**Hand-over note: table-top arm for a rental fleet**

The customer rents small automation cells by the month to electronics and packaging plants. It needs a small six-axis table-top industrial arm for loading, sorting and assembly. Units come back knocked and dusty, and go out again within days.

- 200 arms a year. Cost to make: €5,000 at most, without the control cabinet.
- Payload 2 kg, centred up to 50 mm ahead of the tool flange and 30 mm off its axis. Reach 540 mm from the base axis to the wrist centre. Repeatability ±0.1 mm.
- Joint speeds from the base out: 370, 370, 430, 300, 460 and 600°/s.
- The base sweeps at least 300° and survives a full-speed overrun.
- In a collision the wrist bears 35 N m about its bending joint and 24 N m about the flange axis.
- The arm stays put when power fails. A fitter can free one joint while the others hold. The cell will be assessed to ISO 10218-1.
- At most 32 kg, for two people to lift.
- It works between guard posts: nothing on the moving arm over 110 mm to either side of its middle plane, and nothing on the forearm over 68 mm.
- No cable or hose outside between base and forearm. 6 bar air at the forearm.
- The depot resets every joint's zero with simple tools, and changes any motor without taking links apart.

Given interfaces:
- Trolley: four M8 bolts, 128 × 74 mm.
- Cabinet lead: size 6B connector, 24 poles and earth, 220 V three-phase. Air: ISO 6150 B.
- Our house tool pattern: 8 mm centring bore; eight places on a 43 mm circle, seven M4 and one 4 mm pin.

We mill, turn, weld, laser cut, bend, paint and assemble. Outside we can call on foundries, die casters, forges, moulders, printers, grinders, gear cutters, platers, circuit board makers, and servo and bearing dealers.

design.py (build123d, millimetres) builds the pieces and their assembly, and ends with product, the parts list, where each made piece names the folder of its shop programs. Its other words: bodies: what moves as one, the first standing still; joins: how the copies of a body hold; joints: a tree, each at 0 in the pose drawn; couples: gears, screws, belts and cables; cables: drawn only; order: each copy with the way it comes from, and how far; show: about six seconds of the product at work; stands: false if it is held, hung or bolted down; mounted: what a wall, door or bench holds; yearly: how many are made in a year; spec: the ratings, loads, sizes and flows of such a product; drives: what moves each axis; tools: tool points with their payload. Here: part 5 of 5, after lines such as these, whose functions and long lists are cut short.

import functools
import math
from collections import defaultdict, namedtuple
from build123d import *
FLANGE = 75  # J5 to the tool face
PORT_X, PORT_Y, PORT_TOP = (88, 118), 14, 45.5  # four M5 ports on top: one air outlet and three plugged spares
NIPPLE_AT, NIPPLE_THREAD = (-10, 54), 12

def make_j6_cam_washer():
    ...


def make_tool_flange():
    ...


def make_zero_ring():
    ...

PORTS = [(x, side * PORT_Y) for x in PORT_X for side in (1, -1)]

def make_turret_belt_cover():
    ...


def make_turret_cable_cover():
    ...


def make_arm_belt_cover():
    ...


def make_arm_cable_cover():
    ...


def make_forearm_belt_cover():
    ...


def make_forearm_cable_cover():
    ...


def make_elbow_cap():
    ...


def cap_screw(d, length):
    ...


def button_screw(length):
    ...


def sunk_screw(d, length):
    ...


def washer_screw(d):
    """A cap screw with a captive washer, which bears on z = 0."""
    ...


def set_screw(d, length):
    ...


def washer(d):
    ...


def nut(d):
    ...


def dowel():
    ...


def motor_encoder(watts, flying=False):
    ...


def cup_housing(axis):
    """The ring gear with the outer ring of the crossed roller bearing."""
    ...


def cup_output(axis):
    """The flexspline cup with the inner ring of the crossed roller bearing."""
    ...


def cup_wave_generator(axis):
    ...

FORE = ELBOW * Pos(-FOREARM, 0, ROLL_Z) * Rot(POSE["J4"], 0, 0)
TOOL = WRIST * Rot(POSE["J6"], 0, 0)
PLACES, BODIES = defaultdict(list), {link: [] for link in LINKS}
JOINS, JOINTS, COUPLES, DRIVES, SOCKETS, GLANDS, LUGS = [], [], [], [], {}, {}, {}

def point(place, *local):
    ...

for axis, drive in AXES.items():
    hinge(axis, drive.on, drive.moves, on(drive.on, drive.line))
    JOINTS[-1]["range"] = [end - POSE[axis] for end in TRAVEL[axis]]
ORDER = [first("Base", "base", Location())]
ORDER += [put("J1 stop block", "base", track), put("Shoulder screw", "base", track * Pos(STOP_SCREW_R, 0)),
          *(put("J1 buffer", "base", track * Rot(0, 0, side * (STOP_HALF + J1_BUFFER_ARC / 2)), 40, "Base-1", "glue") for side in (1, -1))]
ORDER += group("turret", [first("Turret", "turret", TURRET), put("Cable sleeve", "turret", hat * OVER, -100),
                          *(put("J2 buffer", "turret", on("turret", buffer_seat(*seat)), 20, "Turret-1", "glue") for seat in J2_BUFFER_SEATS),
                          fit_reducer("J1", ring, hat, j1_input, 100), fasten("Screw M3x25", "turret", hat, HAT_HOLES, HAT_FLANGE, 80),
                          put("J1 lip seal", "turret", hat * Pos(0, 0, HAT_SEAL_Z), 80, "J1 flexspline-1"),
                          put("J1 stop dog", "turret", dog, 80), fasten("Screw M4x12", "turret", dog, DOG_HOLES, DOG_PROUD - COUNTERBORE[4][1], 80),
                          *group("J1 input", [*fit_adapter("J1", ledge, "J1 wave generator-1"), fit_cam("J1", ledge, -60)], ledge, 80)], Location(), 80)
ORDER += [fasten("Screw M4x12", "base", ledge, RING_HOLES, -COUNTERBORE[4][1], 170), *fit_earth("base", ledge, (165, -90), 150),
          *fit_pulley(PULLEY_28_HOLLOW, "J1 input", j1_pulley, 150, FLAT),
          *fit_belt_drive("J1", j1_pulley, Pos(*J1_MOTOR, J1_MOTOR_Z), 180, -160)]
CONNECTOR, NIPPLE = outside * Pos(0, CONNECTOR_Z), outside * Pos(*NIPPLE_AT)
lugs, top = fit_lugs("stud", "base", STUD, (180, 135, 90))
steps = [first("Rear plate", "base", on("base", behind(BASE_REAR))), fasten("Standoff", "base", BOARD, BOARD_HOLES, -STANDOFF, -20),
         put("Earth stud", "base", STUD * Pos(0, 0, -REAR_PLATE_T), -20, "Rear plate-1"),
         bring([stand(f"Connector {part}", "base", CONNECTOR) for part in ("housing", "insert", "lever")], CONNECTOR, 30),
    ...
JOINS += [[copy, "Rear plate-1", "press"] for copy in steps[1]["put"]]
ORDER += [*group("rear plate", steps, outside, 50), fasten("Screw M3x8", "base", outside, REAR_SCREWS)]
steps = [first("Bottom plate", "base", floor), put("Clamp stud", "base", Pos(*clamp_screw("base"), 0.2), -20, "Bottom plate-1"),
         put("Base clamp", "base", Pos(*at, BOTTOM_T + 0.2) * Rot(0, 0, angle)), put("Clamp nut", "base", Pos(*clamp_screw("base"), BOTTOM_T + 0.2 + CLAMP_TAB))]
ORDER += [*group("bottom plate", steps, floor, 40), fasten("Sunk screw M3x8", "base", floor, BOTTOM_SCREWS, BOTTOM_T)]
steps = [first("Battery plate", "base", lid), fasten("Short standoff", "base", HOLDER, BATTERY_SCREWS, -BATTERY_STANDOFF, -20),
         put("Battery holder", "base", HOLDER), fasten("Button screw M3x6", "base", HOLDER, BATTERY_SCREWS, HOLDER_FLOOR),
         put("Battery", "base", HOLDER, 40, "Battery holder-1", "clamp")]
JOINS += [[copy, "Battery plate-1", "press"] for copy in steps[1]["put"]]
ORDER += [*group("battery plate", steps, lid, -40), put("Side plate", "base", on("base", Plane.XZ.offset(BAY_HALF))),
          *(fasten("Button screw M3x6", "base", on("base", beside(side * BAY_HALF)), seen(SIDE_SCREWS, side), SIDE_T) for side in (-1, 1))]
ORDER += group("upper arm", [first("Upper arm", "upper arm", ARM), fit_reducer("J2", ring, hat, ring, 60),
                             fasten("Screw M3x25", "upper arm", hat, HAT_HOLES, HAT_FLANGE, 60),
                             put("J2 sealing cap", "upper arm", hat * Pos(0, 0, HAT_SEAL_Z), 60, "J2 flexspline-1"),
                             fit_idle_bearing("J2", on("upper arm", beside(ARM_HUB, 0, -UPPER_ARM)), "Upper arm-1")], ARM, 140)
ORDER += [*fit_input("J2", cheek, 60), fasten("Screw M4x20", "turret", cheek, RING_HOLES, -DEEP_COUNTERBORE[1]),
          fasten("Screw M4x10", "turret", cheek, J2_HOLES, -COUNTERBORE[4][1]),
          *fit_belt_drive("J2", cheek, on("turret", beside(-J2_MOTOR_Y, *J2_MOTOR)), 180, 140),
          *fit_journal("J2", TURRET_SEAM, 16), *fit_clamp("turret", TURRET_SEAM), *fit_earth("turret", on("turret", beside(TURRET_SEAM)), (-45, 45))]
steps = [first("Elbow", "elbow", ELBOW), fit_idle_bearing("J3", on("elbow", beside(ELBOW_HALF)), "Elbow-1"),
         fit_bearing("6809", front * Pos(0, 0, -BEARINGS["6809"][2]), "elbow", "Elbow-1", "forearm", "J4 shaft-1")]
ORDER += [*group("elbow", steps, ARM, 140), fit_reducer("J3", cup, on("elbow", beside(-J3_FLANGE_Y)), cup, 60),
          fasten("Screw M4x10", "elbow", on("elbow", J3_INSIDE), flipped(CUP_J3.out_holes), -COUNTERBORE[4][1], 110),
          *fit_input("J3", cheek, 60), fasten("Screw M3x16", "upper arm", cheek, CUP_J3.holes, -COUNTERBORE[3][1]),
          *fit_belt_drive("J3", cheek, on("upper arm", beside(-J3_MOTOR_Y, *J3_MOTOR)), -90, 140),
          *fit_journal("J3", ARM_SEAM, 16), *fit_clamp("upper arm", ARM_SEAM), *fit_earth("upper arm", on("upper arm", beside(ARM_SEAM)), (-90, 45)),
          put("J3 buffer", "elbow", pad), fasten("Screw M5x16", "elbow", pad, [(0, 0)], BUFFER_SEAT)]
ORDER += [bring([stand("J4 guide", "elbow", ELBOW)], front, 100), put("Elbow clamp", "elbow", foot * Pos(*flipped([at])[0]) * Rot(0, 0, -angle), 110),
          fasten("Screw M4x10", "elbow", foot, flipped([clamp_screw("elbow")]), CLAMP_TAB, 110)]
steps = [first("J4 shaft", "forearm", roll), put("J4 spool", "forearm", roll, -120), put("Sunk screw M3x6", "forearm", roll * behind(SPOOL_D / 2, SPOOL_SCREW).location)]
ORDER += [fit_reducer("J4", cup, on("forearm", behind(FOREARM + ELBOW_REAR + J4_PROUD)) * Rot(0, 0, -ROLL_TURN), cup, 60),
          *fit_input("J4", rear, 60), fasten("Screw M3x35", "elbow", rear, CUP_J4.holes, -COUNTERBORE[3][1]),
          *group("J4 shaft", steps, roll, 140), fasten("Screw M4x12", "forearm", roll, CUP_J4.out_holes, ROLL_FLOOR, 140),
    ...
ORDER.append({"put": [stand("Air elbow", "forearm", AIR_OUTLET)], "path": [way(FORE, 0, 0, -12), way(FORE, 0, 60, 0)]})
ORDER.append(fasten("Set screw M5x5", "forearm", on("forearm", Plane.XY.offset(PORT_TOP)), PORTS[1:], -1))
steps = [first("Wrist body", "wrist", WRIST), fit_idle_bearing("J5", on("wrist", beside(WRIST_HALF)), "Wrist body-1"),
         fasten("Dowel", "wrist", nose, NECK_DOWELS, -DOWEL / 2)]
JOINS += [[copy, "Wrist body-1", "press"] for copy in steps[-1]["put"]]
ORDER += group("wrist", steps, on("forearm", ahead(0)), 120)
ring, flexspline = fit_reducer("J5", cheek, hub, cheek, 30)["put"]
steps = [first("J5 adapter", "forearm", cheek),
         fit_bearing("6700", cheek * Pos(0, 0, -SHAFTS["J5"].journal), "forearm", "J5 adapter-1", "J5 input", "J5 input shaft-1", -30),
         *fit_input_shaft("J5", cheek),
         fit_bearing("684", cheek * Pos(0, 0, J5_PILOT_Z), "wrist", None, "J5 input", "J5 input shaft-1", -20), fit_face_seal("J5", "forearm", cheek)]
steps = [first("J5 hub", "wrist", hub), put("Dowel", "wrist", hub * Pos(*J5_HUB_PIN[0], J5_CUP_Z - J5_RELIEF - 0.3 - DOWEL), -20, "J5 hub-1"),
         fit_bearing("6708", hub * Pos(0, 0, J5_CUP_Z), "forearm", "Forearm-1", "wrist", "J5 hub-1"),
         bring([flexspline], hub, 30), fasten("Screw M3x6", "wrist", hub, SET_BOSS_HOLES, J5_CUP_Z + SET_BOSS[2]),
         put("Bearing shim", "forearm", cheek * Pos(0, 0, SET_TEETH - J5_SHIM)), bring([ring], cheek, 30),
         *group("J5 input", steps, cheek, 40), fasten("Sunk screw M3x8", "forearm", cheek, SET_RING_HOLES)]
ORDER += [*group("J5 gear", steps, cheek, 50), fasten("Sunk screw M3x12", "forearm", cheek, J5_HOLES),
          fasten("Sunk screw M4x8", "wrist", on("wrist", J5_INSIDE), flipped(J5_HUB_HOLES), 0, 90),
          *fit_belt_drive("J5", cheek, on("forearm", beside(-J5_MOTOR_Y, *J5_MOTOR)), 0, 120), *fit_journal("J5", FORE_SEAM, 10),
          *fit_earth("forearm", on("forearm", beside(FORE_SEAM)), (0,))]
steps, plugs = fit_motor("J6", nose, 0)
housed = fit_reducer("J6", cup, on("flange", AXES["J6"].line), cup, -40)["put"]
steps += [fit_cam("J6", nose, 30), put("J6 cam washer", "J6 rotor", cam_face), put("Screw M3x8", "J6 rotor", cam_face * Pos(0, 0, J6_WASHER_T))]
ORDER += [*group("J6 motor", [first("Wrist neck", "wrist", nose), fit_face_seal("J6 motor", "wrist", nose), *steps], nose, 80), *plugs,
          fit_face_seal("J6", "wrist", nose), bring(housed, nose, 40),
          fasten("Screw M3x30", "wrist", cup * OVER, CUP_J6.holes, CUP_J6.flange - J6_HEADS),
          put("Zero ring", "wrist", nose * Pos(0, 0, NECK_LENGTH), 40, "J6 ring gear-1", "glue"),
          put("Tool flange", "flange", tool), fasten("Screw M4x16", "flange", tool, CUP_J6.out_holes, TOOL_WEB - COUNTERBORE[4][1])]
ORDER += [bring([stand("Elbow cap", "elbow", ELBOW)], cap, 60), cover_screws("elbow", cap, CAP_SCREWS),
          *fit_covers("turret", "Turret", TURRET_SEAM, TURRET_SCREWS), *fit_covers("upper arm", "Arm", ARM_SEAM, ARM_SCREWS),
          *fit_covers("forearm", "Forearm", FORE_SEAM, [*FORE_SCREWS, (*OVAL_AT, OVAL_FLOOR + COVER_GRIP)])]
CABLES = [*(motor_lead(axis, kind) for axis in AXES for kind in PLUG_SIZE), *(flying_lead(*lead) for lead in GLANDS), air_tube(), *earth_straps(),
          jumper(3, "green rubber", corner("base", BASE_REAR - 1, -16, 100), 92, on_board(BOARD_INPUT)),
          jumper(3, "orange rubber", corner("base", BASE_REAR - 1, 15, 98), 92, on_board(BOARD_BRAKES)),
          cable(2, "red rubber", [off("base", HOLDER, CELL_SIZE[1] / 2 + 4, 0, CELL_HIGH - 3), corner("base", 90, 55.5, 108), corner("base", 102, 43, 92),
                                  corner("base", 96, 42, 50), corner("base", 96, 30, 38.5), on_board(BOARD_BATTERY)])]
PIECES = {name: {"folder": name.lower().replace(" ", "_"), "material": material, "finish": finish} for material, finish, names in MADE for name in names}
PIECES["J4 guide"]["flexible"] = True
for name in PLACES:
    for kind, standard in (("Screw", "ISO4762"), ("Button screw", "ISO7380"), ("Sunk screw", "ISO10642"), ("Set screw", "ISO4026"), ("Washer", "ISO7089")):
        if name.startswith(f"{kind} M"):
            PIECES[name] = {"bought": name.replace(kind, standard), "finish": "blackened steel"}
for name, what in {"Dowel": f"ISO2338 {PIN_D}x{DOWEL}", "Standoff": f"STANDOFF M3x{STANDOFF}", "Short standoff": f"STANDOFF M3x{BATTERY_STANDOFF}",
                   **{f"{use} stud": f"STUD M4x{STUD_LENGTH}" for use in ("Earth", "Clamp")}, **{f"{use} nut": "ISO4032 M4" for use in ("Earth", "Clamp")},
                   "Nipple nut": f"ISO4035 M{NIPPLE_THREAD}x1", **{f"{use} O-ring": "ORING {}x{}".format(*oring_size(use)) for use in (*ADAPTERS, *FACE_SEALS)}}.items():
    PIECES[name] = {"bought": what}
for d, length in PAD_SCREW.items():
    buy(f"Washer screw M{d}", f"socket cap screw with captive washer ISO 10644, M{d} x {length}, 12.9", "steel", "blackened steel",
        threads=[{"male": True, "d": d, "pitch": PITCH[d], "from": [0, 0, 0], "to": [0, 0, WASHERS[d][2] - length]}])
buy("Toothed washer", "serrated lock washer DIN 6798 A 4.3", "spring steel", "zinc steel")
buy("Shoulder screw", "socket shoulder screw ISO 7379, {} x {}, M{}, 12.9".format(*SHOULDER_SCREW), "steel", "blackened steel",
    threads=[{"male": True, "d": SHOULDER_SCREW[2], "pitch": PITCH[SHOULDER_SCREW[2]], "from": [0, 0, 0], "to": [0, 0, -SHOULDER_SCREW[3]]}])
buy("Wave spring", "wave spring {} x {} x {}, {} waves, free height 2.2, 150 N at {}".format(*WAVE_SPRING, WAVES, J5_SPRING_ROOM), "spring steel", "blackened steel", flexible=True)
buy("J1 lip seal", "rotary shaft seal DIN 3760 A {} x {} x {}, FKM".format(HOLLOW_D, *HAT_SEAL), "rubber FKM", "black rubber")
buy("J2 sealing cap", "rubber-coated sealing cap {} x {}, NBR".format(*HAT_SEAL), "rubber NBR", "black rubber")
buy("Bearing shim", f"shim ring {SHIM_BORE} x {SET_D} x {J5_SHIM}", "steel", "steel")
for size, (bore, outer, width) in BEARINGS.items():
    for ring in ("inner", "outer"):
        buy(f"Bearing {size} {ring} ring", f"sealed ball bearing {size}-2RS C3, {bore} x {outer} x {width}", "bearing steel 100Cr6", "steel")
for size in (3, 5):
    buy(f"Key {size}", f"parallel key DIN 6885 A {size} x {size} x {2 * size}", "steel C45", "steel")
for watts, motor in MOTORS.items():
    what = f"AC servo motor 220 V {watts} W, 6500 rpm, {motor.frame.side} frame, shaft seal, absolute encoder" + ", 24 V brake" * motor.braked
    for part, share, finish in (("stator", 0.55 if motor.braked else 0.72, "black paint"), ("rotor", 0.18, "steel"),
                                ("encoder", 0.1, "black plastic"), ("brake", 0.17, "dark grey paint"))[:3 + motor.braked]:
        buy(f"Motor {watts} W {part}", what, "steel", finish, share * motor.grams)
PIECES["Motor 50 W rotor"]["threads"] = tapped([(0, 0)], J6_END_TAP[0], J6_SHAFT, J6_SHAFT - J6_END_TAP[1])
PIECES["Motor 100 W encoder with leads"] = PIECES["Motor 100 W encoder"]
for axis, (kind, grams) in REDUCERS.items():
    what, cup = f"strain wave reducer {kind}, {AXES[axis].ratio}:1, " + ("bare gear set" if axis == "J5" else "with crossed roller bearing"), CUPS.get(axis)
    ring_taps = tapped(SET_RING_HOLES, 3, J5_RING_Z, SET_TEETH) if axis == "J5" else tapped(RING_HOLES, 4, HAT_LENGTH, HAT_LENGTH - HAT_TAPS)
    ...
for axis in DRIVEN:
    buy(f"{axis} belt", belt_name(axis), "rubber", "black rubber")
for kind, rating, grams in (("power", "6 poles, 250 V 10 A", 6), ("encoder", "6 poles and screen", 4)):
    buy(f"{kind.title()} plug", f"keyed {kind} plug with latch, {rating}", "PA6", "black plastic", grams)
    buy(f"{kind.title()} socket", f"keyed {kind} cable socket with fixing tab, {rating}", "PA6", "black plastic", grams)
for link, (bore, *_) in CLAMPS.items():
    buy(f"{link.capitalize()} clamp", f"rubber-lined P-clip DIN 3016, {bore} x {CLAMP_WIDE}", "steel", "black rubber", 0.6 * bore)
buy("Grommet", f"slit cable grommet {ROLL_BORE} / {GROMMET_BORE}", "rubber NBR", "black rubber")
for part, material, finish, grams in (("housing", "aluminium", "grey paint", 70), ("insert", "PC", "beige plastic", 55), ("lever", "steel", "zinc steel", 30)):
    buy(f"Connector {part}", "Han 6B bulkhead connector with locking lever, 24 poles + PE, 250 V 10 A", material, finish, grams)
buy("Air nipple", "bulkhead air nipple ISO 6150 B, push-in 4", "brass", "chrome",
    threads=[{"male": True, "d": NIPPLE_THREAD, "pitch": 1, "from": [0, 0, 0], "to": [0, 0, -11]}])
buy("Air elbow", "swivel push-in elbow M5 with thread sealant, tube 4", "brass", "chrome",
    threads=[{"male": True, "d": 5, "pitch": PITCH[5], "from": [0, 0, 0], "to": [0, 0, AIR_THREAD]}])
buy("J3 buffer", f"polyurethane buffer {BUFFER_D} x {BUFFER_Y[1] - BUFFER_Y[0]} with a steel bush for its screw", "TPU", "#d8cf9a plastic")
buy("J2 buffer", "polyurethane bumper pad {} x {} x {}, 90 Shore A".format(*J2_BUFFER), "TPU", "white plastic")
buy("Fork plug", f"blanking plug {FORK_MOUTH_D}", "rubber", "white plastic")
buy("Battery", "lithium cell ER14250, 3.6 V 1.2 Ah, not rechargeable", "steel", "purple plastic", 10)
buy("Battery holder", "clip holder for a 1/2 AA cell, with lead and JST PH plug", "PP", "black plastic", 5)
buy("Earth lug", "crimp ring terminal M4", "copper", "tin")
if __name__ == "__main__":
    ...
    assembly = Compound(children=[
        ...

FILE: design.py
        PLACES["Motor 50 W encoder"][0] * motor_encoder(50, flying=True),  # Motor 50 W encoder-1
        PLACES["J6 ring gear"][0] * cup_housing("J6"),  # J6 ring gear-1
        PLACES["J6 flexspline"][0] * cup_output("J6"),  # J6 flexspline-1
        PLACES["J6 wave generator"][0] * cup_wave_generator("J6"),  # J6 wave generator-1
        PLACES["J6 cam washer"][0] * make_j6_cam_washer(),  # J6 cam washer-1
        PLACES["Zero ring"][0] * make_zero_ring(),  # Zero ring-1
        PLACES["Tool flange"][0] * make_tool_flange(),  # Tool flange-1
        PLACES["Elbow cap"][0] * make_elbow_cap(),  # Elbow cap-1
        PLACES["Turret belt cover"][0] * make_turret_belt_cover(),  # Turret belt cover-1
        PLACES["Turret cable cover"][0] * make_turret_cable_cover(),  # Turret cable cover-1
        PLACES["Arm belt cover"][0] * make_arm_belt_cover(),  # Arm belt cover-1
        PLACES["Arm cable cover"][0] * make_arm_cable_cover(),  # Arm cable cover-1
        PLACES["Forearm belt cover"][0] * make_forearm_belt_cover(),  # Forearm belt cover-1
        PLACES["Forearm cable cover"][0] * make_forearm_cable_cover(),  # Forearm cable cover-1
        *[place * cap_screw(3, 25) for place in PLACES["Screw M3x25"]],  # Screw M3x25
        *[place * cap_screw(4, 12) for place in PLACES["Screw M4x12"]],  # Screw M4x12
        *[place * set_screw(4, 5) for place in PLACES["Set screw M4x5"]],  # Set screw M4x5
        *[place * cap_screw(5, 12) for place in PLACES["Screw M5x12"]],  # Screw M5x12
        *[place * washer_screw(4) for place in PLACES["Washer screw M4"]],  # Washer screw M4
        PLACES["Washer M4"][0] * washer(4),  # Washer M4-1
        *[place * cap_screw(3, 8) for place in PLACES["Screw M3x8"]],  # Screw M3x8
        PLACES["Nipple nut"][0] * nut(NIPPLE_THREAD),  # Nipple nut-1
        *[place * button_screw(6) for place in PLACES["Button screw M3x6"]],  # Button screw M3x6
        *[place * cap_screw(3, 6) for place in PLACES["Screw M3x6"]],  # Screw M3x6
        PLACES["Earth nut"][0] * nut(4),  # Earth nut-1
        PLACES["Clamp nut"][0] * nut(4),  # Clamp nut-1
        *[place * sunk_screw(3, 8) for place in PLACES["Sunk screw M3x8"]],  # Sunk screw M3x8
        *[place * cap_screw(4, 20) for place in PLACES["Screw M4x20"]],  # Screw M4x20
        *[place * cap_screw(4, 10) for place in PLACES["Screw M4x10"]],  # Screw M4x10
        *[place * cap_screw(4, 16) for place in PLACES["Screw M4x16"]],  # Screw M4x16
        *[place * cap_screw(3, 16) for place in PLACES["Screw M3x16"]],  # Screw M3x16
        PLACES["Screw M5x16"][0] * cap_screw(5, 16),  # Screw M5x16-1
        *[place * set_screw(3, 6) for place in PLACES["Set screw M3x6"]],  # Set screw M3x6
        *[place * cap_screw(3, 12) for place in PLACES["Screw M3x12"]],  # Screw M3x12
        *[place * washer_screw(3) for place in PLACES["Washer screw M3"]],  # Washer screw M3
        *[place * cap_screw(3, 10) for place in PLACES["Screw M3x10"]],  # Screw M3x10
        *[place * dowel() for place in PLACES["Dowel"]],  # Dowel
        *[place * set_screw(5, 5) for place in PLACES["Set screw M5x5"]],  # Set screw M5x5
        *[place * sunk_screw(3, 12) for place in PLACES["Sunk screw M3x12"]],  # Sunk screw M3x12
        *[place * cap_screw(4, 8) for place in PLACES["Screw M4x8"]],  # Screw M4x8
        *[place * cap_screw(3, 20) for place in PLACES["Screw M3x20"]],  # Screw M3x20
        *[place * cap_screw(3, 30) for place in PLACES["Screw M3x30"]],  # Screw M3x30
        *[place * cap_screw(3, 35) for place in PLACES["Screw M3x35"]],  # Screw M3x35
        PLACES["Sunk screw M3x6"][0] * sunk_screw(3, 6),  # Sunk screw M3x6-1
        *[place * sunk_screw(4, 8) for place in PLACES["Sunk screw M4x8"]],  # Sunk screw M4x8
    ])

product = {
    "name": "Six-axis robot arm, 2 kg, 540 reach",
    "yearly": 200,
    "pieces": PIECES,
    "bodies": BODIES,
    "joins": JOINS,
    "joints": JOINTS,
    "couples": COUPLES,
    "drives": DRIVES,
    "tools": [{"on": "Tool flange-1", "at": point(TOOL, -FLANGE, 0, 0), "payload_kg": 2}],
    "cables": CABLES,
    "order": ORDER,
    "show": [
        {"move": {"J1": 60, "J2": 35, "J3": 5, "J4": -12, "J5": 52, "J6": 0}, "seconds": 1.1},
        {"move": {"J1": 60, "J2": 50, "J3": 8, "J4": -12, "J5": 34, "J6": 0}, "seconds": 0.6},
        {"move": {"J1": 60, "J2": 10, "J3": -10, "J4": -12, "J5": 92, "J6": 0}, "seconds": 0.7},
        {"move": {"J1": -120, "J2": 10, "J3": -25, "J4": 78, "J5": 60, "J6": -180}, "seconds": 1.5},
        {"move": {"J1": -120, "J2": 50, "J3": 8, "J4": -12, "J5": 34, "J6": -360}, "seconds": 1},
        {"move": {"J1": 0, "J2": 0, "J3": 0, "J4": 0, "J5": 0, "J6": 0}, "seconds": 1.3}],
    "stands": False,
    "mounted": ["Base-1"],
    "spec": {"grams": 28000, "volts": 220, "loads": [{"joint": "J5", "newton_metres": 35}, {"joint": "J6", "newton_metres": 24}],
             "flows": [{"of": "air", "bar": 6, "in": point(NIPPLE, 0, 0, 30), "out": point(FORE, *PORTS[0], PORT_TOP - 2), "bore": 2}]},
}
